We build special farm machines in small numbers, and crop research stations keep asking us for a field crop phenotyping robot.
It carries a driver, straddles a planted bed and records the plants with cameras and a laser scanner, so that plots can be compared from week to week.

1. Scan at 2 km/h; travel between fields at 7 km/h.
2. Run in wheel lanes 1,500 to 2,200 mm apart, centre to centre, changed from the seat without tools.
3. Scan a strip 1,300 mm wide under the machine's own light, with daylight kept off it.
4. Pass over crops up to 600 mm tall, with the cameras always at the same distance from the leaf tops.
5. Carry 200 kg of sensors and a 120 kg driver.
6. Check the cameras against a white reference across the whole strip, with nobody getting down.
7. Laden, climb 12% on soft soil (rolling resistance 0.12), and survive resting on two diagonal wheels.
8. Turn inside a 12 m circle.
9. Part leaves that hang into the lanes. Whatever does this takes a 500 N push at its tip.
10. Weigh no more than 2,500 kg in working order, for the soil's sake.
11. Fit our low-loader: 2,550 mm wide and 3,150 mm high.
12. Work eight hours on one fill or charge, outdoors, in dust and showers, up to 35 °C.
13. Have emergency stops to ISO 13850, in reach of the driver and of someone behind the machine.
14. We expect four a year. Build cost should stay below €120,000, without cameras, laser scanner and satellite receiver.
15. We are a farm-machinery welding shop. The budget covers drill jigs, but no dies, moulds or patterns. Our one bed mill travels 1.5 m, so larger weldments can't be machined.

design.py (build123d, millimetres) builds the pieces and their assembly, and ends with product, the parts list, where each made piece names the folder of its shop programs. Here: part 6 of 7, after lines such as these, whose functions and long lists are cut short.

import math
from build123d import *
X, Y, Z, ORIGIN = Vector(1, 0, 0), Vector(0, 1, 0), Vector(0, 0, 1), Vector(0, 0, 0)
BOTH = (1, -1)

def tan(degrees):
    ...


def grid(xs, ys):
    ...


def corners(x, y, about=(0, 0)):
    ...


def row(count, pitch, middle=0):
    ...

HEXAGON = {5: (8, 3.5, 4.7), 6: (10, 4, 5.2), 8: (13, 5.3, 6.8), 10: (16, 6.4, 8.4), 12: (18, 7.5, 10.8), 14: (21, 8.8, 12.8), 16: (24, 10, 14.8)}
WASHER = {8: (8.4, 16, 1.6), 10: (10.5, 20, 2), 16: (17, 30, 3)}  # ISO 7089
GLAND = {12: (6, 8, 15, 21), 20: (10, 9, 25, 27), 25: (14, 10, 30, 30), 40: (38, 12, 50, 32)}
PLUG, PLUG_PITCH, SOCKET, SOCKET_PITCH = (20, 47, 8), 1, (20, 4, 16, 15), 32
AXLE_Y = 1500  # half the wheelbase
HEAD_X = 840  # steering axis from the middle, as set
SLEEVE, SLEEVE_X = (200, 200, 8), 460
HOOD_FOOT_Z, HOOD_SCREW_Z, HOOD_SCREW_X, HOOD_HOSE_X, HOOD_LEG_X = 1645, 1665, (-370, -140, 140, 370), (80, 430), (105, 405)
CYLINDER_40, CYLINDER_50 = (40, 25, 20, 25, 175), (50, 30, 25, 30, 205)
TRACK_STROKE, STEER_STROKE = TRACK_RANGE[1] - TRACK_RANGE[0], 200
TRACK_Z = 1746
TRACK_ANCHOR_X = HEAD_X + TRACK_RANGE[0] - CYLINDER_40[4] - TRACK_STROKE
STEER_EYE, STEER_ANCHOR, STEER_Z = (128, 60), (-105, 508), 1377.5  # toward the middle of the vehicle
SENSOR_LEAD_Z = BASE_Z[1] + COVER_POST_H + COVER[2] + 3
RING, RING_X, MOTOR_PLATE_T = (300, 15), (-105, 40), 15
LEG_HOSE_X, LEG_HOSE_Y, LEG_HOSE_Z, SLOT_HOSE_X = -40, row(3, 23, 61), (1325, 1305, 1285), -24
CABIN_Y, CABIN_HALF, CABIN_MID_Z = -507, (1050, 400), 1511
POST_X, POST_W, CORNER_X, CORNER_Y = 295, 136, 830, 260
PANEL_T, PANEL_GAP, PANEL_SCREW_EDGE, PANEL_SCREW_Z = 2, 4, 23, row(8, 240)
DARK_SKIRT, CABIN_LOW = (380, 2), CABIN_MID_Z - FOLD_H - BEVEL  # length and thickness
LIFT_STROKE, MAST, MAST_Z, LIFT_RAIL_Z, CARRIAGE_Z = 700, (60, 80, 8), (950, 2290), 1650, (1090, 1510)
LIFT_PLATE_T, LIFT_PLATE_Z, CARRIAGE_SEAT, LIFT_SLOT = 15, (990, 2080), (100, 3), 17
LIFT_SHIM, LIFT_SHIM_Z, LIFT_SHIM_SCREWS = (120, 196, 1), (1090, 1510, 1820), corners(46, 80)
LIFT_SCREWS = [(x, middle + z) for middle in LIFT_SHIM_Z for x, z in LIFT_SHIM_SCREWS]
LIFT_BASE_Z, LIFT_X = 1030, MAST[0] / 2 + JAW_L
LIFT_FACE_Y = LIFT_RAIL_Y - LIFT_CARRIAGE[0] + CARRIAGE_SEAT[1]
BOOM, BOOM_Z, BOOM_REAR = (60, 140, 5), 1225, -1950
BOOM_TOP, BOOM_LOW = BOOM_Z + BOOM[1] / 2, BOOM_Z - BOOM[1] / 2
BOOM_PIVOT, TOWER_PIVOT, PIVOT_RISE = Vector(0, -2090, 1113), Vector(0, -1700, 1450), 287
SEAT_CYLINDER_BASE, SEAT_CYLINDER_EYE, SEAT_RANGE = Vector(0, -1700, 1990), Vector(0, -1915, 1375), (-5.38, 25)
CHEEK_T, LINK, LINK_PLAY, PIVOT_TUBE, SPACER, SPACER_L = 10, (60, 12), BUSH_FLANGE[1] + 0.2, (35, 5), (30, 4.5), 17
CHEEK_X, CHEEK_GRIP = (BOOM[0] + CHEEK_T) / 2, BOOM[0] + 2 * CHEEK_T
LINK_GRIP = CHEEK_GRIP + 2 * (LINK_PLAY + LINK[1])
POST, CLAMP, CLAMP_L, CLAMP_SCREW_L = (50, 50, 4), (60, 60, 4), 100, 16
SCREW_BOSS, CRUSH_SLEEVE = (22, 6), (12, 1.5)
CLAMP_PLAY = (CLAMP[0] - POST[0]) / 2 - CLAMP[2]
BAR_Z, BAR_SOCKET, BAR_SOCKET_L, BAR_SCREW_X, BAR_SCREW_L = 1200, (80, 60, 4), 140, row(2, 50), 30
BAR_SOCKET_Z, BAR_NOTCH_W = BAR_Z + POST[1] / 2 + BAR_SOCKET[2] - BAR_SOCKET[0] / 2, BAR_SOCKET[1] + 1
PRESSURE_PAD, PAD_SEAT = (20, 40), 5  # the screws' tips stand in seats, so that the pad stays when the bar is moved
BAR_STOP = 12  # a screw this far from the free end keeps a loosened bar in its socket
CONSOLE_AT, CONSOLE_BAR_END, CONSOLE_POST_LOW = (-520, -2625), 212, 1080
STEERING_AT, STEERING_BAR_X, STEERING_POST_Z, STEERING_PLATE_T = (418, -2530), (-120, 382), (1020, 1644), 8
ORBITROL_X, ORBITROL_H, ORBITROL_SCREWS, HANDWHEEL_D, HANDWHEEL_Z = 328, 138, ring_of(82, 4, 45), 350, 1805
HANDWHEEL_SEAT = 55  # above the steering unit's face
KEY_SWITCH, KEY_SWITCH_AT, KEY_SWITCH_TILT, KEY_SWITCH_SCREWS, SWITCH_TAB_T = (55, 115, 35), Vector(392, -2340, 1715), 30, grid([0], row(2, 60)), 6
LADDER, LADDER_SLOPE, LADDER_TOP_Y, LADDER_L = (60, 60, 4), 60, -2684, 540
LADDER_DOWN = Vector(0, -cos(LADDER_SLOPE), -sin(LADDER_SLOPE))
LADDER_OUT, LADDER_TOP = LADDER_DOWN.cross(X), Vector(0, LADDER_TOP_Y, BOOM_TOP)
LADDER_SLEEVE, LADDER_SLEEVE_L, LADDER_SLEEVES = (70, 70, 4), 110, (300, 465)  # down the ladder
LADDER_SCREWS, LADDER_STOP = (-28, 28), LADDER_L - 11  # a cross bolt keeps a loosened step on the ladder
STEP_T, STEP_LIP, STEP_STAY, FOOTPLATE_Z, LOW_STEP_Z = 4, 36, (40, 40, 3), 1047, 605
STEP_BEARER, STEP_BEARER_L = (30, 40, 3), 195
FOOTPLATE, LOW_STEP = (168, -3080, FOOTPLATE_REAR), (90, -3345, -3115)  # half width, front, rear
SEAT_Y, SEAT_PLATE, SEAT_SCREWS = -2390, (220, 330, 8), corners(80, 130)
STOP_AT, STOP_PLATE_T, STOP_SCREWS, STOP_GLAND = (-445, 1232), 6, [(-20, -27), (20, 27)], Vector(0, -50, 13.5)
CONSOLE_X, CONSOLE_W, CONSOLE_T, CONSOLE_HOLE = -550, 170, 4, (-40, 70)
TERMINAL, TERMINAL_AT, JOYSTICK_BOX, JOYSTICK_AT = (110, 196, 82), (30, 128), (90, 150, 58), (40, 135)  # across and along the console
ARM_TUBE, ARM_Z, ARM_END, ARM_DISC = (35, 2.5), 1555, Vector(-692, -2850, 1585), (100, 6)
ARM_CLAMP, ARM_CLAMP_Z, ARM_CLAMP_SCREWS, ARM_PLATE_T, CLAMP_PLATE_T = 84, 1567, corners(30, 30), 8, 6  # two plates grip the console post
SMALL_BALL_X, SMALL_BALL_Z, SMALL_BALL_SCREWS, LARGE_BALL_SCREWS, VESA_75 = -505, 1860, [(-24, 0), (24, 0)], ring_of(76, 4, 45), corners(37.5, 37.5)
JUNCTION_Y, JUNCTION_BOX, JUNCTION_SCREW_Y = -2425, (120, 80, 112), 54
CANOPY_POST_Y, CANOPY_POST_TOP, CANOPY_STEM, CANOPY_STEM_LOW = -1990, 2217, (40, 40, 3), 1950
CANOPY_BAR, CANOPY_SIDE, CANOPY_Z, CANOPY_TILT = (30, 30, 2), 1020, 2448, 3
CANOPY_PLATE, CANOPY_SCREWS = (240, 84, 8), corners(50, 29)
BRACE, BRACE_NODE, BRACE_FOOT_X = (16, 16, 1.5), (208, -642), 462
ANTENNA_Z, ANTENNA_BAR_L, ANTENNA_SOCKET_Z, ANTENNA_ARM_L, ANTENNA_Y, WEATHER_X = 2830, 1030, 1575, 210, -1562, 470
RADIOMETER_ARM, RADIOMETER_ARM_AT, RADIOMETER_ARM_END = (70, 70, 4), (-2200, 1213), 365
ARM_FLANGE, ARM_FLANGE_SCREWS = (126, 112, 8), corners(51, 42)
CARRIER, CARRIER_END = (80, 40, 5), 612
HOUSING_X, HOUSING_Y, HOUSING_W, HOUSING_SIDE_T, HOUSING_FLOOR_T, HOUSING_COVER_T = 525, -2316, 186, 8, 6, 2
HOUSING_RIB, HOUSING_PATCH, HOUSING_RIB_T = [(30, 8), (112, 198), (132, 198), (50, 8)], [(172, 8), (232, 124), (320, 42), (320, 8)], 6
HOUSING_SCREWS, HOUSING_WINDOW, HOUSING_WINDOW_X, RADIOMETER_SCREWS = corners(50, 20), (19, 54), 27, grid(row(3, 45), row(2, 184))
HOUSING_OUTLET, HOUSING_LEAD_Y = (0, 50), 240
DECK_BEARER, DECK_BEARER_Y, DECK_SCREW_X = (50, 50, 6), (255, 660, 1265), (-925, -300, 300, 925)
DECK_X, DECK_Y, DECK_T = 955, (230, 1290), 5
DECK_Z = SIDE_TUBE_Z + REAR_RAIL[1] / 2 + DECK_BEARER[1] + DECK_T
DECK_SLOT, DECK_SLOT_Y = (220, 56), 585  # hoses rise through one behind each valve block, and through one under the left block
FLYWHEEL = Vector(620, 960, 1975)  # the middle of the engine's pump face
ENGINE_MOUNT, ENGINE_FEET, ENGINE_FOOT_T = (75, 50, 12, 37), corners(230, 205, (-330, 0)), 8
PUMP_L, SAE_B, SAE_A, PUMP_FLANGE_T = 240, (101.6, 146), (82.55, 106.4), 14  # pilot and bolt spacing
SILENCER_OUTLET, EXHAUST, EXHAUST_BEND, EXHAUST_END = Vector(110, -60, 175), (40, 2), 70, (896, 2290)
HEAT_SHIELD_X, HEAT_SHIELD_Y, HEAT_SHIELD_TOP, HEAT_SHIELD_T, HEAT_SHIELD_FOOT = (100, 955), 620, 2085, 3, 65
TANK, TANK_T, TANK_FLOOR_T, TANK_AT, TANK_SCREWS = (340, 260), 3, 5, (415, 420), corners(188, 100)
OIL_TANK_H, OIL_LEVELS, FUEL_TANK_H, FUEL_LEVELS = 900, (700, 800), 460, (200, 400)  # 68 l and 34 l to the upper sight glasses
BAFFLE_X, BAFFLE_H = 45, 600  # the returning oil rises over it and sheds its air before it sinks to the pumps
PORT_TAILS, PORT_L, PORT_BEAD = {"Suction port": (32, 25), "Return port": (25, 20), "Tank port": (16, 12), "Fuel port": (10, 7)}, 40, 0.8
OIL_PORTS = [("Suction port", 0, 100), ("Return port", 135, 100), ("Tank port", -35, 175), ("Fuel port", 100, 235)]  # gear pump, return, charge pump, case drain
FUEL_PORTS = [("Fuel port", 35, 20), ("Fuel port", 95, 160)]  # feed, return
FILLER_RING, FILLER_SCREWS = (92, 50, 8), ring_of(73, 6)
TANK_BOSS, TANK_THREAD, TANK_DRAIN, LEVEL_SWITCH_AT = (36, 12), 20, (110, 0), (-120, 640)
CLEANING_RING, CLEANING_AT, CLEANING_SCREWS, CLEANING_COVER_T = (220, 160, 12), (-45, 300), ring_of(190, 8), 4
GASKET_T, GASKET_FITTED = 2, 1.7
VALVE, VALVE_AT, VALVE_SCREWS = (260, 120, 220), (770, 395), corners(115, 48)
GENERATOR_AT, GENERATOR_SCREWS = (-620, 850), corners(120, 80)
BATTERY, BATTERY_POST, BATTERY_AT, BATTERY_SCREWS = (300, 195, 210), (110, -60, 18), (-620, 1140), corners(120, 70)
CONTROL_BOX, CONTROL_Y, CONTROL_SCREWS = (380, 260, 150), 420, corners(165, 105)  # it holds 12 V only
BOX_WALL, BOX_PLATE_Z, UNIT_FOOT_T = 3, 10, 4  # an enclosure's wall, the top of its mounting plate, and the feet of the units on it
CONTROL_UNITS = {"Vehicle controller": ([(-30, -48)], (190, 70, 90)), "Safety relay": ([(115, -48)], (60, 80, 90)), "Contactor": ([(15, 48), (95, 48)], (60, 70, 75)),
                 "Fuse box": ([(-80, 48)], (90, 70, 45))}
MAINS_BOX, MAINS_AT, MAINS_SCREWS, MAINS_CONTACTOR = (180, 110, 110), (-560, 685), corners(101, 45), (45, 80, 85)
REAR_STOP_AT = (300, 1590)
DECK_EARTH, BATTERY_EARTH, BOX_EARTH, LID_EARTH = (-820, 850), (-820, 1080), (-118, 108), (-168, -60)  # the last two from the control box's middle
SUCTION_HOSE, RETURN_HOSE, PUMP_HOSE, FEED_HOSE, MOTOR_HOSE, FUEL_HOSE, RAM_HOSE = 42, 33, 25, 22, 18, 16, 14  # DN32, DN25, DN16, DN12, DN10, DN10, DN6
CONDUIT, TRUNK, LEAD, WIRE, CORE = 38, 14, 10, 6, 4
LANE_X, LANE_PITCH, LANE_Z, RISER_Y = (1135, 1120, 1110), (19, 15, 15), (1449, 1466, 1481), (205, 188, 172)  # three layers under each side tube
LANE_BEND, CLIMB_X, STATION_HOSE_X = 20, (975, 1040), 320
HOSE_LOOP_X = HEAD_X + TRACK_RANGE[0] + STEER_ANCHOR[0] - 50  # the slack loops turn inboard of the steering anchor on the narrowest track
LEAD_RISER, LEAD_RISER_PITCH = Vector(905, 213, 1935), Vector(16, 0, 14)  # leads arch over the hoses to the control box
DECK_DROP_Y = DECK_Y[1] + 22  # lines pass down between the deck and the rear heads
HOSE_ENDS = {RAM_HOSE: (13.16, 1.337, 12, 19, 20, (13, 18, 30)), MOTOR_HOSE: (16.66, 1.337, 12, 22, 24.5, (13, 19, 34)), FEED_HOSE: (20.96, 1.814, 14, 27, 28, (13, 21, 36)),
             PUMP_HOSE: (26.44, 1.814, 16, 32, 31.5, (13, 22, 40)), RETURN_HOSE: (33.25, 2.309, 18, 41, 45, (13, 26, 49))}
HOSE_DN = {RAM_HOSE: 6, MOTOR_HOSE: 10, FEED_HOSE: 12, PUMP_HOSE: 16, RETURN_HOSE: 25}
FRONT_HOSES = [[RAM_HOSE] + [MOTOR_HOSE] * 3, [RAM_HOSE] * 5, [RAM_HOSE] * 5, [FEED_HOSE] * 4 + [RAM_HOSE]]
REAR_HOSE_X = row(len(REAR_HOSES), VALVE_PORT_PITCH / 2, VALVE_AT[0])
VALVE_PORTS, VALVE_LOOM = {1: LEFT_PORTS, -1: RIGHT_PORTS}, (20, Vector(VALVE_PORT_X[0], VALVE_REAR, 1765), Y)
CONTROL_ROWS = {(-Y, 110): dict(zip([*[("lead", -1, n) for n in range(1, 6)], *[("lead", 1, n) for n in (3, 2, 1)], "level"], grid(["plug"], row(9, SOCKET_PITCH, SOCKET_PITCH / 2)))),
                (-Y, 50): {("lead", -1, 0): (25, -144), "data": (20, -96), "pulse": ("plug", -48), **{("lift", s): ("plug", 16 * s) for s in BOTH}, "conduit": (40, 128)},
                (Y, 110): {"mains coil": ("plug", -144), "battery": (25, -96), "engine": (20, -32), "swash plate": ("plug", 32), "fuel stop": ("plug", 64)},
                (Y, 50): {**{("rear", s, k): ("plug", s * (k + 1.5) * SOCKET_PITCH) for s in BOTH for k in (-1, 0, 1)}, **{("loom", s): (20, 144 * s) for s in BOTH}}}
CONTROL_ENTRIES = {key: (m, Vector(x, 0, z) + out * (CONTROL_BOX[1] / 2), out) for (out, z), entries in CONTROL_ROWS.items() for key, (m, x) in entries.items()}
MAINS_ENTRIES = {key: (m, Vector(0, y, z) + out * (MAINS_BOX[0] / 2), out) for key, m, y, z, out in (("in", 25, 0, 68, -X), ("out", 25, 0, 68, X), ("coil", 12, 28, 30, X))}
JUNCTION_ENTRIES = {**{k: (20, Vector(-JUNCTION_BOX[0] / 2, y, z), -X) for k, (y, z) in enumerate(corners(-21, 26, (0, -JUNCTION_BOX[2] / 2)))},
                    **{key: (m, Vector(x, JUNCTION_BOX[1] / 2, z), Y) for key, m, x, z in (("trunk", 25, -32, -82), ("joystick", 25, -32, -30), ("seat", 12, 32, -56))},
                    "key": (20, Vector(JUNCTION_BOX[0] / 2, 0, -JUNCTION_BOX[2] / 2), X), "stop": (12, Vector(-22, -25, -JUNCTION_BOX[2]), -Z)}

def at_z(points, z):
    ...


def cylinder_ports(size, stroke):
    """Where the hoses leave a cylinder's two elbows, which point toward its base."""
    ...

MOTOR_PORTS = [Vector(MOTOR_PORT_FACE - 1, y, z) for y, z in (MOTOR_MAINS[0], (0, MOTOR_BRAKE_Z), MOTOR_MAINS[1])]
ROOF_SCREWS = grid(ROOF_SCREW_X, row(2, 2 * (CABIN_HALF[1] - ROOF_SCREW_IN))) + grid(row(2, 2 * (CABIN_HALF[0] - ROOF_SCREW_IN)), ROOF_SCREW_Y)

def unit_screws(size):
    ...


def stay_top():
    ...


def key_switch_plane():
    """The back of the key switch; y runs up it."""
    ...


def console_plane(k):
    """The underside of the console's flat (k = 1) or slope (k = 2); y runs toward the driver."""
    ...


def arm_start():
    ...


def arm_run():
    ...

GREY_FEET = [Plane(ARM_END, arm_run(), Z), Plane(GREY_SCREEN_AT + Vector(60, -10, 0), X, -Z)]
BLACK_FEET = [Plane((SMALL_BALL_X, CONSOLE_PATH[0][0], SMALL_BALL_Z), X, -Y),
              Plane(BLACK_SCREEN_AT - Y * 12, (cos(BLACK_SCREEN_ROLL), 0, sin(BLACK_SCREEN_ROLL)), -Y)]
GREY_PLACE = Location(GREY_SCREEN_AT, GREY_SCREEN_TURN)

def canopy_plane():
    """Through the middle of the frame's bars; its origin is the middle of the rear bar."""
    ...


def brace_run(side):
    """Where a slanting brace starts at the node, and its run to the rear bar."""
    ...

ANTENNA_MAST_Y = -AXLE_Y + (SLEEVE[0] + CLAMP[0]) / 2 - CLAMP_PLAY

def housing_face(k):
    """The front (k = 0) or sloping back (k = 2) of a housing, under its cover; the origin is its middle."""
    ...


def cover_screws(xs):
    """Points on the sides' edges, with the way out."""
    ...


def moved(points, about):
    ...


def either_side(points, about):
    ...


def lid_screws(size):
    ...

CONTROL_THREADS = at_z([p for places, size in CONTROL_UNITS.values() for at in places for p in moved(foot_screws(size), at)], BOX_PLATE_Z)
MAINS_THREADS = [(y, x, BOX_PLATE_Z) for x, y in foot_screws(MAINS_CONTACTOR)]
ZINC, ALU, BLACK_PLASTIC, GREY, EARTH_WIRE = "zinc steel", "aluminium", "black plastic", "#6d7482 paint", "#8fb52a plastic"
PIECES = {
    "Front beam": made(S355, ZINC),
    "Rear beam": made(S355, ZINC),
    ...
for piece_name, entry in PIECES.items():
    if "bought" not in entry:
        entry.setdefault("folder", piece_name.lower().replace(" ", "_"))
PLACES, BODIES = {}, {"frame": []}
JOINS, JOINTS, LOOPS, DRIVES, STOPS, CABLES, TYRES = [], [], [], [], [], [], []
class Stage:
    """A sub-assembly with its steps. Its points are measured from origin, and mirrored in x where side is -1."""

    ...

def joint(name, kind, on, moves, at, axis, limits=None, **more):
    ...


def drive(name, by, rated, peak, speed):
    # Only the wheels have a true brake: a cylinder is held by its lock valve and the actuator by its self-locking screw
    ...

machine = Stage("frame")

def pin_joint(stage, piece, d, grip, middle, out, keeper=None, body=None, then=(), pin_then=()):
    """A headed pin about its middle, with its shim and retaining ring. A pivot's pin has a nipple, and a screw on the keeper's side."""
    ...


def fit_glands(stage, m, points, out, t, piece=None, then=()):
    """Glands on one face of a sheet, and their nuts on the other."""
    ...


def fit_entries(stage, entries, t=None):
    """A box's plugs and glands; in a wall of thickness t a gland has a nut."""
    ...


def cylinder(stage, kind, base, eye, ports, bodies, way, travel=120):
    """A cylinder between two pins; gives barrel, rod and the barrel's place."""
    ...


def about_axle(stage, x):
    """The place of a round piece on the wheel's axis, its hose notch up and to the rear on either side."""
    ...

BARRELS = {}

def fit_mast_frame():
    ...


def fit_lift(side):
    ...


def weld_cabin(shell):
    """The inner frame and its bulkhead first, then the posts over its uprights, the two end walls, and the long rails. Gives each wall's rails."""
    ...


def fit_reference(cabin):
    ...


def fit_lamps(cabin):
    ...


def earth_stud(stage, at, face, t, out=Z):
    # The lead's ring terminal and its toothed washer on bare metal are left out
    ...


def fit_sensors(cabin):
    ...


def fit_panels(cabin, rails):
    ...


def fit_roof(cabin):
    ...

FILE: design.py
def build_cabin():
    fit_mast_frame()
    pairs = [fit_lift(side) for side in BOTH]
    cabin = Stage("cabin", Y * CABIN_Y)
    shell = cabin.aside()
    rails = weld_cabin(shell)
    cabin.take("cabin shell", shell)
    fit_reference(cabin)
    fit_lamps(cabin)
    fit_sensors(cabin)
    fit_roof(cabin)
    fit_panels(cabin, rails)
    machine.take("cabin", cabin, -Y, 5, [Z * 2100])
    for z in LIFT_SHIM_Z:
        machine.put("Lift shim", *[machine.flat((s * POST_X, LIFT_FACE_Y - LIFT_PLATE_T - LIFT_SHIM[2] / 2, z), X, Z) for s in BOTH], travel=1700, body="cabin")
    for piece, under, travel in (("Washer M10", 0, 10), ("Cap screw M10x40", WASHER[10][2], 42)):
        for s, k in corners(1, 1):
            machine.fit(piece, [(s * (POST_X + x), LIFT_FACE_Y + under, z) for x, z in LIFT_SCREWS if x * k > 0], Y, travel, "cabin",
                        then=[-Z * 10, X * (s * (120 if k > 0 else -30)), Z * 1700])
    rim, under = Vector(0, CABIN_Y, CABIN_LOW), DARK_SKIRT[1]
    machine.put("Dark skirt", machine.axial(rim), way=-Z, travel=400, body="cabin")
    machine.put("Rim frame", machine.axial(rim - Z * under), way=-Z, travel=400, body="cabin")
    machine.fit("Panel screw", [rim + Vector(x, y, -under - PANEL_T) for x, y in ROOF_SCREWS], -Z, 400, "cabin")
    joint("cabin lift", "slide", "frame", "cabin", Vector(POST_X, LIFT_FACE_Y, sum(CARRIAGE_Z) / 2), Z, (0, LIFT_STROKE))
    # Both cylinders push, relieved at 40 bar and kept level by their position sensors; "by" and the stops name the left one
    drive("cabin lift", pairs[0], 10000, 15000, 30)
    STOPS.extend({"joint": "cabin lift", "at": limit, "between": pairs[0]} for limit in (0, LIFT_STROKE))


def clamp_screw(stage, middle, out, size=POST):
    """A screw whose tip bears on the post that runs through a sleeve."""
    stage.fit("Hex screw M10x16", [Vector(middle) + out * (size[0] / 2 + CLAMP_SCREW_L)], out, 25)


def weld_boss(stage, host, at=X * (CLAMP[0] / 2), out=X):
    """Gives a clamp screw its full thread; at and out are in the host's own coordinates."""
    piece, number = host.rsplit("-", 1)
    face = Plane(PLACES[piece][int(number) - 1] * Plane(at, z_dir=out).location)
    stage.put("Screw boss" if PIECES[piece]["finish"] == ZINC else "Frame boss", face.location, way=face.z_dir, weld=host)
    return host


def weld_spacers(stage, plates, pivot, eye):
    """The bushes are pressed in once the weldment is reamed and coated."""
    stage.put("Pivot tube", *[stage.axial(pivot + Z * z, X) for z in (0, PIVOT_RISE)], way=-Y, travel=80, weld=plates)
    for s, plate in zip(BOTH, plates):
        stage.put("Eye spacer", stage.axial(eye + X * (s * (BOOM[0] - SPACER_L) / 2), X), travel=80, weld=plate)
    for s, plate in zip(BOTH, plates):
        stage.fit("Link bush", [pivot + Vector(s * CHEEK_GRIP / 2, 0, z) for z in (0, PIVOT_RISE)], X * s, press=plate)


def weld_tower(axle, sleeve):
    plates = axle.put("Tower plate", *[axle.flat(X * (s * CHEEK_X), Y, Z) for s in BOTH], way=-Y, weld=sleeve)
    weld_boss(axle, axle.put("Mast socket", axle.axial((0, ANTENNA_MAST_Y + CLAMP_PLAY, ANTENNA_SOCKET_Z), Z, Y), way=Y, weld=sleeve))
    weld_spacers(axle, plates, TOWER_PIVOT, SEAT_CYLINDER_BASE)


def weld_boom(frame):
    boom = frame.put("Boom", frame.axial((0, BOOM_REAR, BOOM_Z), -Y, Z))
    ladder = frame.put("Ladder", frame.axial(LADDER_TOP, LADDER_DOWN, LADDER_OUT), way=-Y, weld=boom)
    frame.fit("Stop sleeve", [LADDER_TOP + LADDER_DOWN * LADDER_STOP], X, 70, weld=ladder)
    for _, y in (CONSOLE_AT, STEERING_AT):
        socket = frame.put("Bar socket", frame.axial((0, y, BAR_SOCKET_Z), X, -Z), way=-Z, weld=boom)
        for z in BAR_SCREW_X:
            weld_boss(frame, socket, (BAR_SOCKET[0] / 2, 0, z))
    frame.put("Carrier flange", frame.flat(((BOOM[0] + ARM_FLANGE[2]) / 2, *RADIOMETER_ARM_AT), Y, Z), way=X, weld=boom)
    frame.put("Seat plate", frame.axial((0, SEAT_Y, BOOM_TOP)), weld=boom)
    post = frame.put("Canopy post", frame.axial((0, CANOPY_POST_Y, BOOM_TOP)), weld=boom)
    weld_boss(frame, post, (0, POST[1] / 2, CANOPY_POST_TOP - BOOM_TOP - CLAMP_L / 2), Y)
    cheeks = [frame.put("Boom cheek", frame.flat(X * (s * CHEEK_X), Y, Z), way=X * s, weld=boom) for s in BOTH]
    weld_spacers(frame, cheeks, BOOM_PIVOT, SEAT_CYLINDER_EYE)


def fit_steps(station):
    under = STEP_T + STEP_BEARER[0] / 2
    for down in LADDER_SLEEVES:
        step, middle = station.aside(), LADDER_TOP + LADDER_DOWN * down
        sleeve = step.put("Ladder sleeve", step.axial(middle - LADDER_OUT * CLAMP_PLAY, LADDER_DOWN, -LADDER_OUT))
        for z in LADDER_SCREWS:
            weld_boss(step, sleeve, (LADDER_SLEEVE[0] / 2, 0, z))
        if down == LADDER_SLEEVES[0]:
            bearer = step.put("Step bearer", step.axial((0, FOOTPLATE[2], FOOTPLATE_Z - under), -Y, Z), way=-Y, weld=sleeve)
            step.put("Footplate", step.axial(Z * FOOTPLATE_Z), weld=bearer)
        else:
            stay = step.put("Step stay", step.axial(stay_top(), LADDER_DOWN, LADDER_OUT), way=LADDER_OUT, weld=sleeve)
            plate = step.put("Low step", step.axial(Z * LOW_STEP_Z), way=-Z, weld=stay)
            step.put("Step bearer", step.axial((0, LOW_STEP[2], LOW_STEP_Z - under), -Y, Z), way=-Z, weld=plate)
        station.take(f"step {down}", step, LADDER_DOWN, 320)
        for z in LADDER_SCREWS:
            clamp_screw(station, middle + LADDER_DOWN * z, -LADDER_OUT, LADDER)
    for s, piece in zip(BOTH, ("Hex screw M8x80", "Lock nut M8")):
        station.fit(piece, [LADDER_TOP + LADDER_DOWN * LADDER_STOP + X * (s * LADDER[1] / 2)], X * s, 90)


def fit_stop(stage, place, out):
    stage.put("Stop base", place, way=out)
    stage.put("Cap screw M4x8", *[place * Pos(x, y, 2.5) for x, y in STOP_SCREWS], way=out, travel=40)
    stage.unit(["Stop lid", "Stop button"], place, out)


def clamp_bar(station, y, stop_x, stop_out):
    """Pad, screws and jam nuts under a cross bar, and the stop in its free end."""
    under, boss = BAR_Z - POST[1] / 2, BAR_SOCKET_Z - BAR_SOCKET[0] / 2 - SCREW_BOSS[1]
    station.put("Pressure pad", station.axial((0, y, under - PRESSURE_PAD[0] / 2), X, -Z), way=X, travel=160)
    for x in BAR_SCREW_X:
        screw = station.aside()
        screw.fit("Hex screw M10x30", [(x, y, under - PRESSURE_PAD[0] + PAD_SEAT - BAR_SCREW_L)], -Z)
        screw.fit("Nut M10", [(x, y, boss - HEXAGON[10][2])])
        station.take(f"bar screw {x:g} {y}", screw, -Z, 40)
    for piece, out, wall_t in (("Cap screw M6x16", stop_out, 0), ("Lock nut M6", -stop_out, POST[2])):
        station.fit(piece, [Vector(stop_x, y, BAR_Z) + stop_out * (POST[0] / 2 - wall_t)], out, 20, then=[X * math.copysign(1000, stop_x)])


def fit_steering_wheel(station):
    (x, y), top = STEERING_AT, STEERING_POST_Z[1]
    station.put("Steering bar", station.axial((STEERING_BAR_X[0], y, BAR_Z), X, -Z), way=X, travel=220)
    clamp_bar(station, y, STEERING_BAR_X[0] + BAR_STOP, -Z)
    tee, along = station.aside(), Vector(x - (CLAMP[0] + CLAMP_L) / 2, y, BAR_Z)
    sleeve = weld_boss(tee, tee.put("Clamp sleeve", tee.axial((x, y + CLAMP_PLAY, BAR_Z), Z, Y)))
    weld_boss(tee, tee.put("Clamp sleeve", tee.axial(along + Y * CLAMP_PLAY, X, Y), way=-X, weld=sleeve))
    station.take("steering clamp", tee, X, 150)
    clamp_screw(station, along, Y)

    column, face = station.aside(), Vector(ORBITROL_X, y, top)
    post = column.put("Steering post", column.axial((x, y, STEERING_POST_Z[0])))
    plate = column.put("Steering plate", column.axial(face), weld=post)
    column.put("Switch tab", column.flat(X * (KEY_SWITCH_AT.X - SWITCH_TAB_T / 2), Y, Z), weld=plate)
    column.put("Key switch", key_switch_plane().location, way=X)
    column.fit("Cap screw M4x16", [key_switch_plane().from_local_coords(p) for p in at_z(KEY_SWITCH_SCREWS, -SWITCH_TAB_T)], -X)
    column.step([column.copy("Steering unit", column.axial(face)), column.copy("Steering shaft", column.axial(face), "steering wheel")], -Z, 150)
    column.fit("Cap screw M10x20", [face + Vector(u, v, STEERING_PLATE_T) for u, v in ORBITROL_SCREWS])
    column.put("Steering wheel", column.axial(face + Z * HANDWHEEL_SEAT), body="steering wheel")
    column.fit("Lock nut M12", [face + Z * (HANDWHEEL_SEAT + 25)], body="steering wheel")
    station.take("steering column", column)
    clamp_screw(station, (x, y, BAR_Z), Y)
    joint("steering wheel", "hinge", "station", "steering wheel", face, Z, holds_by="hand")


def screw_foot(stage, plane, screws):
    stage.fit("Cap screw M6x12", [plane.from_local_coords((x, y, 6)) for x, y in screws], plane.z_dir, 14)


def fit_console(station):
    x, y = CONSOLE_AT
    bracket, stop = station.aside(), station.flat((STOP_AT[0], y - POST[1] / 2 - STOP_PLATE_T, STOP_AT[1]), X, Z)
    bar = bracket.put("Console bar", bracket.axial((CONSOLE_BAR_END, y, BAR_Z), -X, Z))
    weld_boss(bracket, bracket.put("Clamp sleeve", bracket.axial((x, y, BAR_Z + 18), Z, Y), way=-X, weld=bar))
    bracket.put("Stop plate", stop, way=-Y, weld=bar)
    station.take("console bracket", bracket, -X)
    clamp_bar(station, y, CONSOLE_BAR_END - BAR_STOP, Z)
    fit_stop(station, stop, -Y)

    column = station.aside()
    post = column.put("Console post", column.axial((x, y - CLAMP_PLAY, CONSOLE_POST_LOW), Z, Y))
    column.put("Console", Location(), weld=post)
    arm = column.aside()
    middle = Vector(x, y - CLAMP_PLAY, ARM_CLAMP_Z)
    plate = arm.put("Arm plate", arm.axial(middle - X * (POST[0] / 2), -X))
    tube = arm.put("Screen arm", arm.axial(arm_start(), arm_run(), Z), way=-X, weld=plate)
    riser = arm.put("Screen riser", arm.axial(arm_start() + arm_run(), Z, arm_run()), weld=tube)
    arm.put("Screen disc", GREY_FEET[0].location, weld=riser)
    column.take("screen arm", arm, -X)
    column.fit("Clamp plate", [middle + X * (POST[0] / 2)], X)
    column.fit("Cap screw M6x65", [middle + Vector(POST[0] / 2 + CLAMP_PLATE_T, u, v) for u, v in ARM_CLAMP_SCREWS], X, 80)

    screen = column.aside()
    screen.put("Black screen", BLACK_FEET[1].location)
    screen.put("Long ball mount", Location(), way=-Y)
    screw_foot(screen, BLACK_FEET[1], VESA_75)
    column.take("guidance display", screen, -Y)
    for piece, z, out, travel in (("Hex screw M6x20", -CONSOLE_T, Y, 50), ("Lock nut M6", 6, -Y, 12)):
        column.fit(piece, [BLACK_FEET[0].from_local_coords(p) for p in at_z(SMALL_BALL_SCREWS, z)], out, travel)
    column.put("Short ball mount", Location())
    nuts = [GREY_FEET[0].from_local_coords(p) for p in at_z(LARGE_BALL_SCREWS, 6)]
    column.fit("Hex screw M6x20", [at - Z * (6 + ARM_DISC[1]) for at in nuts], -Z)
    for at in nuts:
        column.fit("Lock nut M6", [at], Z, 12, then=[at - ARM_END - Z * 6])
    column.unit(["Grey screen", "Screen glass"], GREY_PLACE, -X)
    screw_foot(column, GREY_FEET[1], LARGE_BALL_SCREWS)
    for k, piece, size, (u, v) in ((1, "Drive terminal", TERMINAL, TERMINAL_AT), (2, "Joystick box", JOYSTICK_BOX, JOYSTICK_AT)):
        under = console_plane(k)
        column.put(piece, under.location * Pos(u, v, CONSOLE_T), way=X)
        column.fit("Cap screw M4x10", [under.from_local_coords((u + a, v + b)) for a, b in unit_screws(size)], -under.z_dir)
    station.take("console", column, Z, 220)
    clamp_screw(station, (x, y - CLAMP_PLAY, BAR_Z + 18), Y)


def fit_radiometers(station):
    (y, z), t, side = RADIOMETER_ARM_AT, ARM_FLANGE[2], BOOM[0] / 2 + ARM_FLANGE[2]
    arm = station.aside()
    tube = arm.put("Radiometer arm", arm.flat((side + t, y, z), Y, Z))
    for s, x in zip(BOTH, (RADIOMETER_ARM_END - t / 2, side + t / 2)):
        arm.put("Arm flange", arm.flat((x, y, z), Y, Z), way=X * s, weld=tube)
    station.take("radiometer arm", arm, X)
    station.fit("Cap screw M8x16", [(side + t, y + u, z + v) for u, v in ARM_FLANGE_SCREWS], X)
    carrier = station.aside()
    tube = carrier.put("Housing carrier", carrier.flat((RADIOMETER_ARM_END + t, y, z), Y, Z))
    carrier.put("Carrier flange", carrier.flat((RADIOMETER_ARM_END + t / 2, y, z), Y, Z), way=-X, weld=tube)
    station.take("housing carrier", carrier, X)
    station.fit("Cap screw M8x16", [(RADIOMETER_ARM_END - t, y + u, z + v) for u, v in ARM_FLANGE_SCREWS], -X)

    for up in BOTH:  # a passive pair: the lower head reads the light from the crop ahead, the upper one the sky's in the same bands
        place = housing_place(up)
        box, cover, front, back = station.aside(), station.aside(), *(Plane(place * housing_face(k).location) for k in (0, 2))
        floor = box.put("Housing floor", place)
        for s in BOTH:
            cheek = box.put("Housing side", place * Pos(s * (HOUSING_W - HOUSING_SIDE_T) / 2, 0, 0), way=X * (s * up), weld=floor)
            for piece in ("Housing rib", "Housing patch"):
                box.put(piece, place * Pos(s * (HOUSING_W + HOUSING_RIB_T) / 2, 0, 0), way=X * (s * up), weld=cheek)
        box.put("Floor grommet", place * Pos(0, HOUSING_LEAD_Y, HOUSING_FLOOR_T / 2), way=Z * up, snap=floor)
        station.take(f"housing {up}", box, Z * up, 100)
        station.fit("Cap screw M5x12", [(HOUSING_X + u, y + v, z + up * (CARRIER[1] / 2 + HOUSING_FLOOR_T)) for u, v in HOUSING_SCREWS], Z * up)
        cover.put("Housing cover", place)
        cover.put("Daylight reference" if up > 0 else "Radiometer", front.location, way=X)
        cover.fit("Button screw M4x10", [front.from_local_coords(p) for p in at_z(RADIOMETER_SCREWS, HOUSING_COVER_T)], front.z_dir)
        fit_glands(cover, 40, [back.from_local_coords((*HOUSING_OUTLET, HOUSING_COVER_T))], back.z_dir, HOUSING_COVER_T, "Conduit gland" if up > 0 else "Blanking plug")
        station.take(f"housing cover {up}", cover, Z * up, 230)
        for points, out in cover_screws(row(2, HOUSING_W - HOUSING_SIDE_T)):
            station.fit("Button screw M4x10", [Plane(place).from_local_coords(p + out * HOUSING_COVER_T) for p in points], Vector(0, out.Y, up * out.Z))


def housing_place(up):
    return Plane((HOUSING_X, HOUSING_Y, RADIOMETER_ARM_AT[1] + up * CARRIER[1] / 2), X * up, Z * up).location


def fit_canopy(station):
    plane, half, under = canopy_plane(), (CANOPY_SIDE - CANOPY_BAR[0]) / 2, -CANOPY_BAR[1] / 2
    tilt, y = plane.location, CANOPY_POST_Y - CLAMP_PLAY
    stem = station.aside()
    tube = stem.put("Canopy stem", stem.axial((0, y, CANOPY_STEM_LOW), Z, Y))
    stem.put("Stem plate", tilt * Pos(0, 0, under - CANOPY_PLATE[2]), weld=tube)
    station.take("canopy stem", stem)
    clamp_screw(station, (0, y, CANOPY_POST_TOP - CLAMP_L / 2), Y, CANOPY_STEM)

    canopy, bars = station.aside(), []
    for out in (Y, X, -Y, -X):
        bars.append(canopy.put("Canopy bar", tilt * canopy.axial((out - Y) * half, Z.cross(out), out), way=plane.z_dir, weld=bars[-1:] + bars[:1] * (len(bars) == 3)))
    canopy.put("Canopy plate", tilt * Pos(0, 0, under), way=-Z, weld=bars[0])
    straight = canopy.put("Straight brace", tilt * canopy.axial(BRACE_NODE, -Y), way=plane.z_dir, weld=bars[2])
    for side, piece in zip(BOTH, ("Short brace", "Long brace")):
        canopy.put(piece, tilt * canopy.axial(*brace_run(side), X), way=plane.z_dir, weld=[straight, bars[0]])
    station.take("canopy frame", canopy)
    station.fit("Hex screw M8x16", [plane.from_local_coords(p) for p in at_z(CANOPY_SCREWS, under - 2 * CANOPY_PLATE[2])], -plane.z_dir)


def fit_antenna_mast():
    mast, head = Stage("frame"), Vector(0, ANTENNA_MAST_Y, ANTENNA_Z)
    post = mast.put("Antenna mast", mast.axial((0, ANTENNA_MAST_Y, ANTENNA_SOCKET_Z - CLAMP_L / 2)))
    seats = [Vector(0, ANTENNA_Y, ANTENNA_Z), head + X * WEATHER_X, head - X * WEATHER_X]
    for piece, out, seat in zip(("Antenna arm", "Antenna bar", "Antenna bar"), (-Y, X, -X), seats):
        mast.fit("Crush sleeve", [seat], weld=mast.put(piece, mast.axial(head + out * (POST[0] / 2), out, Z), way=out, weld=post))
    mast.fit("Satellite antenna", [seats[0] + Z * (CANOPY_BAR[1] / 2)])
    mast.fit("Weather sensor", [p + Z * (CANOPY_BAR[1] / 2) for p in seats[1:]])
    mast.fit("Hex screw M8x40", [p - Z * (CANOPY_BAR[1] / 2) for p in seats], -Z)
    machine.take("antenna mast", mast, Z, 320)
    clamp_screw(machine, (0, ANTENNA_MAST_Y, ANTENNA_SOCKET_Z), Y)


def build_station():
    station, pin = Stage("station"), CYLINDER_40[2]
    frame = station.aside()
    weld_boom(frame)
    station.take("boom", frame)
    fit_steps(station)
    fit_radiometers(station)
    station.unit(["Seat suspension", "Seat pan", "Seat back"], station.axial((0, SEAT_Y, BOOM_TOP + SEAT_PLATE[2])))
    station.fit("Hex screw M8x20", [(x, SEAT_Y + y, BOOM_TOP) for x, y in SEAT_SCREWS], -Z, 22)
    box = Stage("station", (0, JUNCTION_Y, BOOM_LOW))
    box.put("Junction box", box.axial())
    fit_entries(box, JUNCTION_ENTRIES.values())
    station.take("junction box", box, -Z)
    station.fit("Cap screw M5x12", [(0, JUNCTION_Y + s * JUNCTION_SCREW_Y, BOOM_LOW - 4) for s in BOTH], -Z)
    fit_steering_wheel(station)
    fit_console(station)
    fit_canopy(station)

    along, links = (BOOM_PIVOT - TOWER_PIVOT).normalized(), (("lower links", Z * 0), ("upper links", Z * PIVOT_RISE))
    for body, rise in links:
        middle = (BOOM_PIVOT + TOWER_PIVOT) / 2 + rise
        for s in BOTH:
            machine.put("Seat link", machine.axial(middle + X * (s * (LINK_GRIP - LINK[1]) / 2), X, along), way=X * s, body=body)
        pin_joint(machine, "Link pin", pin, LINK_GRIP, TOWER_PIVOT + rise, X, along, body)
    pair, BARRELS["seat"] = cylinder(machine, "Seat", SEAT_CYLINDER_BASE, SEAT_CYLINDER_EYE, -Y, ("seat barrel", "seat rod"), -Y, 400)
    pin_joint(machine, "Cheek pin", pin, CHEEK_GRIP, SEAT_CYLINDER_BASE, X, -Z)
    machine.take("operator station", station, -Y, 400)
    for body, rise in links:
        pin_joint(machine, "Link pin", pin, LINK_GRIP, BOOM_PIVOT + rise, X, -along, body, pin_then=[(0, 150, 100), X * 1500])
    pin_joint(machine, "Cheek pin", pin, CHEEK_GRIP, SEAT_CYLINDER_EYE, X, -Y, "station")
    joint("seat lift", "hinge", "frame", "lower links", TOWER_PIVOT, -X, SEAT_RANGE)
    joint("upper links", "hinge", "frame", "upper links", TOWER_PIVOT + Z * PIVOT_RISE, -X)
    joint("boom", "hinge", "lower links", "station", BOOM_PIVOT, X)
    joint("seat barrel", "hinge", "frame", "seat barrel", SEAT_CYLINDER_BASE, X)
    joint("seat rod", "slide", "seat barrel", "seat rod", SEAT_CYLINDER_EYE, (SEAT_CYLINDER_EYE - SEAT_CYLINDER_BASE).normalized())
    LOOPS.append({"between": ["upper links", "station"], "at": list(BOOM_PIVOT + Z * PIVOT_RISE), "axis": list(X)})
    LOOPS.append({"between": ["seat rod", "station"], "at": list(SEAT_CYLINDER_EYE), "axis": list(X)})
    drive("seat lift", pair, 2000, 2600, 8)
    STOPS.append({"joint": "seat lift", "at": SEAT_RANGE[0], "between": pair})
    fit_antenna_mast()


def weld_deck_bearers(frame, rails):
    frame.put("Deck bearer", *[frame.flat((0, y, DECK_Z - DECK_T - DECK_BEARER[1] / 2), Y, Z) for y in DECK_BEARER_Y], weld=rails)


def port_mouths(side):
    return [Vector(side * TANK_AT[0] + x, TANK_AT[1] + TANK[1] / 2 + PORT_L, DECK_Z + TANK_FLOOR_T + z) for _, x, z in (OIL_PORTS if side > 0 else FUEL_PORTS)]


def build_tank(side):
    """Oil on the left, diesel on the right."""
    tank, oil, front = Stage("frame", (side * TANK_AT[0], TANK_AT[1], DECK_Z + TANK_FLOOR_T)), side > 0, -TANK[1] / 2
    high, levels, ports = (OIL_TANK_H, OIL_LEVELS, OIL_PORTS) if oil else (FUEL_TANK_H, FUEL_LEVELS, FUEL_PORTS)
    floor = tank.put("Tank floor", tank.axial())
    wrap = tank.put("Oil tank wrap" if oil else "Tank wrap", tank.axial(), weld=floor)
    fittings = [("Drain plug", Vector(*TANK_DRAIN, -TANK_FLOOR_T), -Z, floor)] + [("Sight glass", Vector(side * TANK[0] / 2, 0, z), X * side, wrap) for z in levels]
    hatch = Vector(CLEANING_AT[0], front, CLEANING_AT[1])
    if oil:
        fittings.append(("Level switch", Vector(LEVEL_SWITCH_AT[0], front, LEVEL_SWITCH_AT[1]), -Y, wrap))
        tank.put("Tank baffle", tank.flat(X * BAFFLE_X, Y, Z), way=Y, travel=300, weld=[floor, wrap])
        tank.fit("Cleaning ring", [hatch], -Y, weld=wrap)
    shell = tank.put("Oil tank shell" if oil else "Fuel tank shell", tank.axial(), way=Y, travel=300, weld=[floor, wrap])
    for piece, x, z in ports:
        tank.fit(piece, [(x, TANK[1] / 2, z)], Y, weld=shell)
    tank.put("Filler ring", tank.axial(Z * high), weld=shell)
    for _, at, out, sheet in fittings:
        tank.fit("Tank boss", [at], out, weld=sheet)

    for piece, at, out, _ in fittings:
        tank.fit(piece, [at + out * TANK_BOSS[1]], out, 100)
    tank.put("Filler cap", tank.axial(Z * (high + FILLER_RING[2])))
    tank.fit("Button screw M5x10", at_z(FILLER_SCREWS, high + FILLER_RING[2] + 3))
    if oil:
        for piece, under in (("Cleaning gasket", 0), ("Cleaning cover", GASKET_FITTED)):
            tank.fit(piece, [hatch - Y * (CLEANING_RING[2] + under)], -Y)
        tank.fit("Cap screw M6x16", [hatch + Vector(x, -CLEANING_RING[2] - GASKET_FITTED - CLEANING_COVER_T, z) for x, z in CLEANING_SCREWS], -Y)
    return tank


def build_valve_block(side):
    valve = Stage("frame", side=side)
    valve.put("Valve block" if side > 0 else "Right valve block", Pos(valve.point((*VALVE_AT, DECK_Z))))
    for hose, out in grid(HOSE_ENDS, (-Y, Y, X, -Z)):
        if points := [at for d, at, way in VALVE_PORTS[side].values() if (d, way) == (hose, out)]:
            valve.fit(f"Hose end DN{HOSE_DN[hose]}", points, out)
    fit_entries(valve, [VALVE_LOOM])
    return valve


def build_mains_box():
    box = Stage("frame", (*MAINS_AT, DECK_Z))
    box.put("Mains box", box.axial())
    fit_entries(box, MAINS_ENTRIES.values(), BOX_WALL)
    box.put("Mains contactor", box.axial(Z * BOX_PLATE_Z, Z, Y))
    box.fit("Cap screw M4x10", [Vector(p) + Z * UNIT_FOOT_T for p in MAINS_THREADS])
    box.put("Mains lid", box.axial())
    box.fit("Button screw M4x10", [Vector(p) + Z * BOX_WALL for p in lid_screws(MAINS_BOX)])
    return box

def build_power_pack():
    under, feet = DECK_Z - DECK_T, moved(ENGINE_FEET, (FLYWHEEL.X, FLYWHEEL.Y))
    deck = Stage("frame")
    deck.put("Deck", deck.axial(Z * DECK_Z))
    deck.fit("Engine mount", at_z(feet, DECK_Z))
    deck.fit("Lock nut M12", at_z(feet, under), -Z)
    for at in (DECK_EARTH, BATTERY_EARTH):
        earth_stud(deck, at, DECK_Z, DECK_T)
    for side in BOTH:
        deck.take(f"valve block {side}", build_valve_block(side))
    deck.fit("Hex screw M8x20", at_z(either_side(VALVE_SCREWS, VALVE_AT), under), -Z)
    deck.take("mains box", build_mains_box())
    deck.fit("Cap screw M4x8", at_z(moved(MAINS_SCREWS, MAINS_AT), DECK_Z + UNIT_FOOT_T))
    for piece, at, screws in (("Generator", GENERATOR_AT, GENERATOR_SCREWS), ("Battery", BATTERY_AT, BATTERY_SCREWS)):
        deck.put(piece, deck.axial((*at, DECK_Z)))
        deck.fit("Hex screw M8x20", at_z(moved(screws, at), under), -Z)
    machine.take("deck", deck)
    machine.put("Heat shield", Location())
    machine.fit("Cap screw M6x16", [(x, y, DECK_Z + HEAT_SHIELD_T * (x > 0 and y == DECK_BEARER_Y[1])) for x, y in grid(DECK_SCREW_X, DECK_BEARER_Y)])
    for side in BOTH:
        machine.take(f"tank {side}", build_tank(side))
    machine.fit("Cap screw M8x25", at_z(either_side(TANK_SCREWS, TANK_AT), DECK_Z + TANK_FLOOR_T))
    machine.fit("Lock nut M8", at_z(either_side(TANK_SCREWS, TANK_AT), under), -Z)

    engine = Stage("frame", FLYWHEEL)
    name = engine.put("Engine", engine.axial())
    engine.put("Exhaust pipe", engine.axial(SILENCER_OUTLET), weld=name)
    for piece, x, face, screw in (("Travel pump", 0, SAE_B, "Cap screw M12x35"), ("Gear pump", PUMP_L, SAE_A, "Cap screw M10x30")):
        engine.put(piece, engine.axial(X * x), way=X)
        engine.fit(screw, [(x + PUMP_FLANGE_T, s * face[1] / 2, 0) for s in BOTH], X, 38)
    machine.take("engine with pumps", engine, Z, 700)
    machine.fit("Hex screw M12x20", at_z(feet, DECK_Z + ENGINE_MOUNT[1] + ENGINE_FOOT_T))

    box = Stage("frame", (0, CONTROL_Y, DECK_Z))
    box.put("Control box", box.axial())
    fit_entries(box, CONTROL_ENTRIES.values(), BOX_WALL)
    for piece, (places, _) in CONTROL_UNITS.items():
        box.put(piece, *[box.axial((*at, BOX_PLATE_Z)) for at in places])
    box.fit("Cap screw M4x10", [Vector(p) + Z * UNIT_FOOT_T for p in CONTROL_THREADS])
    machine.take("control box", box)
    machine.fit("Cap screw M8x20", at_z(moved(CONTROL_SCREWS, (0, CONTROL_Y)), DECK_Z + BOX_WALL))
    machine.fit("Lock nut M8", at_z(moved(CONTROL_SCREWS, (0, CONTROL_Y)), under), -Z)
    earth_stud(machine, *moved([BOX_EARTH], (0, CONTROL_Y)), DECK_Z + BOX_WALL, DECK_T + BOX_WALL)
    lid = box.aside()
    lid.put("Control lid", lid.axial())
    earth_stud(lid, LID_EARTH, CONTROL_BOX[2], BOX_WALL, -Z)
    machine.take("control lid", lid)
    machine.fit("Button screw M4x10", [box.point(p) + Z * BOX_WALL for p in lid_screws(CONTROL_BOX)])
    for s in BOTH:
        fit_stop(machine, machine.flat((s * REAR_STOP_AT[0], AXLE_Y + SLEEVE[0] / 2, REAR_STOP_AT[1]), -X, Z), Y)


# ---------------------------------------------------------------- hoses and cables

def lay(d, *route, side=1, origin=ORIGIN, bend=0, finish="black rubber"):
    """A hose or cable round corner points. A body's name says what carries the points after it, and a number their bend radius."""
    # A slack loop hangs free, but its points are given to the nearer body; ties, and the fittings and plugs at the far units, are left out
    stage, stops, radii = Stage("frame", origin, side), [], []
    for item in route:
        if isinstance(item, str):
            stage.body = item
        elif isinstance(item, int):
            bend = item
        else:
            stops.append((stage.body, stage.point(item)))
            radii.append(max(bend, 3.2 * d))
    runs = [b - a for (_, a), (_, b) in zip(stops, stops[1:])]
    ways = [run.normalized() for run in runs]
    wanted = [0, *[r * tan(a.get_angle(b) / 2) for r, a, b in zip(radii[1:], ways, ways[1:])], 0]
    room = [min(1, (run.length - 1) / max(a + b, 1)) for run, a, b in zip(runs, wanted, wanted[1:])]
    through = [(*stops[0], ways[0])]
    for k, (body, corner) in enumerate(stops[1:-1]):
        back = wanted[k + 1] * min(room[k:k + 2])
        through += [(body, corner - ways[k] * back, ways[k]), (body, corner + ways[k + 1] * back, ways[k + 1])]
    through.append((*stops[-1], ways[-1]))
    CABLES.append({"d": d, "finish": finish, "through": [[body, list(point), list(way)] for body, point, way in through]})


def elbow(barrel, size, stroke, k, side, out=50):
    """A cylinder's port, and a point ahead of it."""
    port = cylinder_ports(size, stroke)[k]
    return [Vector(p.X * side, p.Y, p.Z) for p in (Plane(BARRELS[barrel]).from_local_coords(q) for q in (port, port - X * out))]


def valve_hose(key, side=1):
    """Where a hose leaves its ferrule, as on the left block."""
    hose, at, out = VALVE_PORTS[side][key]
    return at + out * sum(HOSE_ENDS[hose][5])


def cable_end(entry, origin=ORIGIN, side=1):
    """Where a cable ends at an entry: in its plug's back, or just behind its gland."""
    m, at, out = entry
    end = Vector(origin) + at + out * (-GLAND[m][1] - 1 if m in GLAND else SOCKET[1] + PLUG[1])
    return Vector(side * end.X, end.Y, end.Z)


def control_end(key, side=1):
    return cable_end(CONTROL_ENTRIES[key], (0, CONTROL_Y, DECK_Z), side)


def junction_end(key, side=1):
    return cable_end(JUNCTION_ENTRIES[key], (0, JUNCTION_Y, BOOM_LOW), side)


def mains_end(key):
    return cable_end(MAINS_ENTRIES[key], (*MAINS_AT, DECK_Z))


def in_control_box(*points):
    return [Vector(p) + Vector(0, CONTROL_Y, DECK_Z) for p in points]


def lane(layer, k, y, socket=None):
    """Joins the hooks under a side tube at y, runs back in them, and rises behind the middle beam to the valve block, or to an entry of the control box."""
    x, z = LANE_X[layer] + k * LANE_PITCH[layer], LANE_Z[layer]
    if socket is None:
        end = valve_hose((layer, k + 1))
        ends = [Vector(end.X, RISER_Y[layer], end.Z), end]
    else:
        top, end = LEAD_RISER + LEAD_RISER_PITCH * socket, control_end(("lead", -1, socket), -1)
        ends = [top, (end.X, top.Y, top.Z), (end.X, top.Y, end.Z), end]
    return ["frame", LANE_BEND, (CLIMB_X[1], y, z), (x, y, z), (x, 12 * k - 150, z), (ends[0].X, ends[0].Y, z), *ends]


def climb(layer, k, y, z, socket=None):
    """Runs outward behind the front beam at height z, over the steering anchor, and down to the hooks."""
    return [(CLIMB_X[0], y, z), *lane(layer, k, y, socket)]


def under_deck(k, y):
    """Joins the bundle under the deck at y, and comes up through the slot to the valve block."""
    end = valve_hose(("rear", k))
    return ["frame", (end.X, y, 1640), (end.X, DECK_SLOT_Y, 1640), (end.X, DECK_SLOT_Y, end.Z), end]


def over_deck(k, y):
    """Joins the three leads that lie on the deck at y, and runs with them under the engine to the control box."""
    x, turn_y, z, end = REAR_STOP_AT[0] + 8 * k, 700 - 8 * k, DECK_Z + 13, control_end(("rear", 1, k))
    return ["frame", (x, y, z), (x, turn_y, z), (end.X, turn_y, z), end + Y * 30, end]


def plumb_corner(name, side, end):
    axis, front = Vector(HEAD_X, end * AXLE_Y, 0), end < 0
    motor = Plane(about_axle(Stage("frame", axis), RING_X[1]))
    for k, (port, y, z) in enumerate(zip(MOTOR_PORTS[::-end], LEG_HOSE_Y[::-end], LEG_HOSE_Z)):  # from the wheel motor up the leg tube
        port, x = motor.from_local_coords(port), LEG_HOSE_X if front else SLOT_HOSE_X
        to_slot = [] if front else [(LEG_HOSE_X, y, 1090), (x, y, 1190)]  # a rear leg's hoses turn forward through the gusset
        bends = [(LEG_HOSE_X, y, 645), *to_slot, (x, y, z), (x, -end * (LEG_HOSE_Y[k] + 147), z)]
        inside = [port, port + motor.x_dir * ((axis.Y + y - port.Y) / motor.x_dir.Y), *[axis + Vector(p) for p in bends]]
        y = end * (1090 - 25 * k)
        loop = [(HOSE_LOOP_X, y, 1530), *climb(0, 2 - k, y, 1530)] if front else [(HOSE_LOOP_X, y, 1540), (REAR_HOSE_X[4 - k], y, 1540), *under_deck(4 - k, 780)]
        lay(MOTOR_HOSE, f"{name} leg", *inside, "frame", (HOSE_LOOP_X, y, z), *loop, side=side)
    for k in range(2):
        barrel = f"{name} steering barrel"
        port, ahead = elbow(barrel, CYLINDER_50, STEER_STROKE, k, side)
        loop = climb(1, k, ahead.Y, 1560) if front else under_deck(k + 5, ahead.Y - 120)
        lay(RAM_HOSE, barrel, port, ahead, (HOSE_LOOP_X, ahead.Y, STEER_Z), "frame", (HOSE_LOOP_X, ahead.Y, 1560 if front else 1580), *loop, side=side)

        x = HOOD_HOSE_X[k]
        port, _ = elbow(f"{name} track", CYLINDER_40, TRACK_STROKE, k, side)
        if front:
            y = -1235 - 20 * k
            away = [(x, y, port.Z), (x + 250, y, 1600), *climb(1, k + 2, y, 1600)]
        else:
            away = [(x, DECK_DROP_Y, 1750 + 20 * k), (530 + 20 * k, DECK_DROP_Y, 1750 + 20 * k), (530 + 20 * k, DECK_DROP_Y, 1630), *under_deck(k, 1000)]
        lay(RAM_HOSE, port, (x, port.Y, port.Z), *away, side=side)
    angle, x = axis + Z * SENSOR_LEAD_Z, REAR_STOP_AT[0] + 8
    if front:
        loop = [(600, -1275, 1510), (600, -1275, 1575), *climb(1, 4, -1275, 1575, 1)]
    else:
        loop = [(600, 1140, 1505), (x, 1140, 1505), (x, DECK_DROP_Y, 1505), *over_deck(1, DECK_DROP_Y)]
    lay(WIRE, f"{name} head", angle - Y * (7 * end), angle - Y * (220 * end), "frame", *loop, side=side)
    track = Vector(TRACK_ANCHOR_X + 45, end * (AXLE_Y - CYLINDER_40[0] / 2 - 5), TRACK_Z)  # the track cylinder's position sensor
    ahead = track - Y * (45 * end)
    away = [(60, ahead.Y, TRACK_Z), (60, -1290, TRACK_Z), (310, -1290, 1600), *climb(1, 4.5, -1290, 1600, 2)] if front else over_deck(-1, 1345)
    lay(WIRE, track, ahead, *away, side=side)


def plumb_power_pack():
    for k in range(2):  # the travel circuit
        end = valve_hose(("travel", k))
        lay(PUMP_HOSE, FLYWHEEL + Vector(PUMP_L, 60 * k - 30, 90), (975, 930 + 60 * k, 2065), (1166 + 20 * k, 800 + 40 * k, 1948), (1270 + 25 * k, 690 + 20 * k, 1820),
            (1225 + 28 * k, 480, 1670), (1120 + 30 * k, 370 - 20 * k, 1555 - 35 * k), 100, end - Z * (105 + 35 * k), end, bend=220)
    end = valve_hose("gear pump")
    lay(MOTOR_HOSE, (930, 920, 1985), (930, 850, 1985), (1170, 760, 1900), (1215, 620, 1740), end + X * 115, end, bend=120)
    (suction, back, charge, drain, feed, spill), end = port_mouths(1) + port_mouths(-1), valve_hose("return")
    lay(SUCTION_HOSE, suction, suction + Y * 160, (900, 750, 1935), (900, 920, 1935))
    lay(RETURN_HOSE, back, back + Y * 108, (1090, 690, 1850), end + X * 122, end)
    lay(PUMP_HOSE, charge, charge + Y * 120, (750, 710, 1965), (750, 880, 1965))
    lay(MOTOR_HOSE, drain, drain + Y * 110, (720, 700, 2020), (720, 880, 2020))
    # From the left valve block to the right one: four feeds, the steering unit's line to the front right cylinder, and the oil tie rod
    for layer, k in [*grid([3], range(5)), (2, 0)]:
        (x, front, z), y = valve_hose((layer, k)), 190 - 24 * k
        lay(FRONT_HOSES[layer][k], (x, front, z), (x, y, z), (-x, y, z), (-x, front, z))
    lay(FEED_HOSE, (986, 1000, 1950), (986, 1120, 1950), (700, 1260, 1850), (-320, 1260, 1850), (-320, 875, 1850), (-400, 875, 1850))  # generator
    lay(FEED_HOSE, (-400, 825, 1850), (-320, 825, 1850), (-250, 780, 1900), (-164, 780, 1900))  # oil cooler
    end = valve_hose("cooler", -1)
    lay(FEED_HOSE, (125, 730, 1960), (125, 650, 1960), (660, 650, 1960), (end.X, 650, end.Z), end, side=-1)
    lay(FUEL_HOSE, feed, feed + Y * 65, (-220, 655, 1860), (120, 690, 1860), (120, 780, 2010), (120, 835, 2010))  # diesel
    lay(FUEL_HOSE, spill, spill + Y * 80, (150, 670, 1900), (150, 780, 2010), (150, 835, 2010))
    for side, k in grid(BOTH, range(2)):
        (port, ahead), end = elbow(f"lift {side}", CYLINDER_50, LIFT_STROKE, k, side, 50), valve_hose((1 - k, 0))
        lay(RAM_HOSE, port, ahead, *([] if k else [(510, 25, ahead.Z), (510, 25, end.Z)]), end - Y * 54, end, side=side)


def wire_power_pack():
    plus, minus = (Vector(BATTERY_AT[0] + s * BATTERY_POST[0], BATTERY_AT[1] + BATTERY_POST[1], DECK_Z + BATTERY[2] + BATTERY_POST[2]) for s in BOTH)
    lay(TRUNK, plus, plus + Z * 60, (-400, 1225, 2000), (150, 1225, 1985), (250, 1120, 1985), (330, 1120, 1985))  # starter
    lay(TRUNK, minus, minus + Z * 90, (-440, 1250, 2030), (280, 1250, 2030), (280, 1150, 2025), (280, 1085, 2025))  # return from the engine block
    for start, stud in ((Vector(-770, 850, 1790), DECK_EARTH), (minus - Vector(9, 0, 9), BATTERY_EARTH)):  # generator and battery minus to the deck
        lay(WIRE, start, (*stud, start.Z), (*stud, DECK_Z + 15), finish=EARTH_WIRE)
    lay(TRUNK, (-470, 1100, 1760), (-280, 1100, 1760), (-96, 740, 1790), control_end("battery") + Y * 90, *in_control_box((-96, 48, 110), (-96, 48, 55)))  # 12 V to the fuses
    end = mains_end("in")
    lay(TRUNK, (-740, 800, 1945), (-800, 800, 1945), (-800, end.Y, end.Z), (MAINS_AT[0] - MAINS_CONTACTOR[1] / 2 + 12, end.Y, end.Z))  # 230 V to the contactor
    start, end = control_end("mains coil"), mains_end("coil")
    lay(WIRE, start, (start.X, end.Y, start.Z), (-200, end.Y, end.Z), end - X * 12, end - Vector(36, 14), (MAINS_AT[0] + MAINS_CONTACTOR[1] / 2 - 12, end.Y - 14, end.Z))
    lay(LEAD, *in_control_box((-32, -25, 85), (-32, 10, 85), (-32, 60, 110)), control_end("engine") + Y * 200, (75, 800, 1930), (75, 835, 1930))
    start = control_end("fuel stop")
    lay(WIRE, start, start + Y * 140, (75, 795, 1970), (75, 835, 1970))
    start = control_end("swash plate")
    lay(WIRE, start, (start.X, 785, start.Z), (800, 785, start.Z), (800, 840, 2065), (800, 905, 2065))
    x, y, z = TANK_AT[0] + LEVEL_SWITCH_AT[0], TANK_AT[1] - TANK[1] / 2 - TANK_BOSS[1] - 30, DECK_Z + TANK_FLOOR_T + LEVEL_SWITCH_AT[1]
    end = control_end("level")
    lay(WIRE, (x, y, z), (x, y - 22, z), (x, y - 22, 2170), (end.X, y - 22, 2020), (end.X, y - 22, 1920), (end.X, LEAD_RISER.Y, end.Z), end)
    for side in BOTH:
        start, end, y = control_end(("loom", 1)), cable_end(VALVE_LOOM), HEAT_SHIELD_Y - LEAD
        lay(LEAD, *in_control_box((40, -25, 50), (40, 9, 50), (start.X, 9, 50)), (start.X, y, start.Z), (end.X, y, end.Z), end, side=side)  # valve outputs
        x, y, z = REAR_STOP_AT[0], AXLE_Y + SLEEVE[0] / 2 + STOP_GLAND.Z, DECK_Z + 13
        lay(WIRE, (x, y, REAR_STOP_AT[1] + STOP_GLAND.Y), (x, y, 1490), (x, 1345, 1490), *over_deck(0, 1345), side=side)  # stop button
        x, end = POST_X + LIFT_X, control_end(("lift", 1))
        lay(WIRE, (x, 30, 1090), (x, 70, 1090), (330, 70, 1420), (330, 175, 1490), (330, 175, z), (end.X, 175, z), end - Y * 20, end, side=side)  # lift sensor


def wire_control_box():
    def inside(d, *route, **more):
        lay(d, *in_control_box(*route), **more)

    def tail(key):
        """The inner end of a socket or gland."""
        m, at, out = CONTROL_ENTRIES[key]
        return at - out * (GLAND[m][1] + 1 if m in GLAND else SOCKET[3])

    front, rear, top, relay_front, relay_rear = -71, -25, 100, -76, -20  # faces of the controller and of the safety relay
    for key, x in zip(CONTROL_ROWS[-Y, 110], row(9, 20, -30)):  # sockets to the controller
        inside(CORE, tail(key), tail(key) + Y * 15, (x, front - 15, 75), (x, front, 75))
    for key in ("pulse", ("lift", 1), ("lift", -1)):
        inside(CORE, tail(key), (tail(key).X, front, tail(key).Z))
    for side, k in grid(BOTH, (-1, 0, 1)):  # the rear corners' sensors to the controller's top, and their stop buttons to the relay's
        a = tail(("rear", side, k))
        x, y, z = (a.X - 30, -48, 122) if k else (115 + 15 * side, -48 + 12 * side, 134)
        inside(CORE, a, a - Y * 20, (a.X, a.Y - 20, z), (x, y, z), (x, y, top))
    a = tail("conduit")
    inside(WIRE, a - Y * 17, a + Y * 17, (50, front - 25, a.Z), (50, front, a.Z))
    a = tail(("lead", -1, 0))  # the station's trunk parts into CAN, stop loop and 12 V
    inside(CORE, a + X * 4, (a.X + 4, -48, a.Z), (-125, -48, a.Z))
    inside(CORE, a - Z * 4, a + Vector(0, 16, -4), (a.X, a.Y + 16, 18), (100, a.Y + 16, 18), (100, relay_front, 18))
    inside(CORE, a - X * 4, a + Vector(-4, 20), (-156, -40, 30), (-156, 48, 30), (-125, 48, 30))
    a = tail("swash plate")
    inside(CORE, a, (a.X, 20, a.Z), (a.X, rear + 15, 90), (a.X, rear, 90))
    a = tail("fuel stop")  # the relay's outputs: fuel stop, mains contactor, and both contactors with their mirror contacts
    inside(CORE, a, (a.X, 70, a.Z), (135, relay_rear + 20, 92), (135, relay_rear, 92))
    a = tail("mains coil")
    inside(CORE, a, (a.X, 90, a.Z), (a.X, 40, 93), (115, 40, 93), (115, relay_rear, 93))
    inside(WIRE, (115, relay_rear, 70), (115, 25, 70))
    inside(WIRE, (95, relay_rear, 70), (95, 2, 70), (30, 3, 70), (30, 25, 70))
    # From the fuses to the controller, and through both contactors to its valve outputs; the relay's supply and status
    for d, *route in ((LEAD, (-100, 25, 30), (-100, rear, 30)), (LEAD, (-35, 48, 35), (-15, 48, 35)), (LEAD, (45, 48, 35), (65, 48, 35)),
                      (WIRE, (75, 25, 30), (75, 10, 30), (55, -10, 30), (55, rear, 30)), (WIRE, (85, -48, 35), (65, -48, 35)),
                      (CORE, (-60, 25, 18), (-60, 2, 18), (130, 2, 18), (130, relay_rear, 18))):
        inside(d, *route)
    inside(WIRE, (*BOX_EARTH, 15), (*BOX_EARTH, 78), (LID_EARTH[0], 70, 78), (*LID_EARTH, 78), (*LID_EARTH, CONTROL_BOX[2] - 17), finish=EARTH_WIRE)  # slack, so that the lid lifts
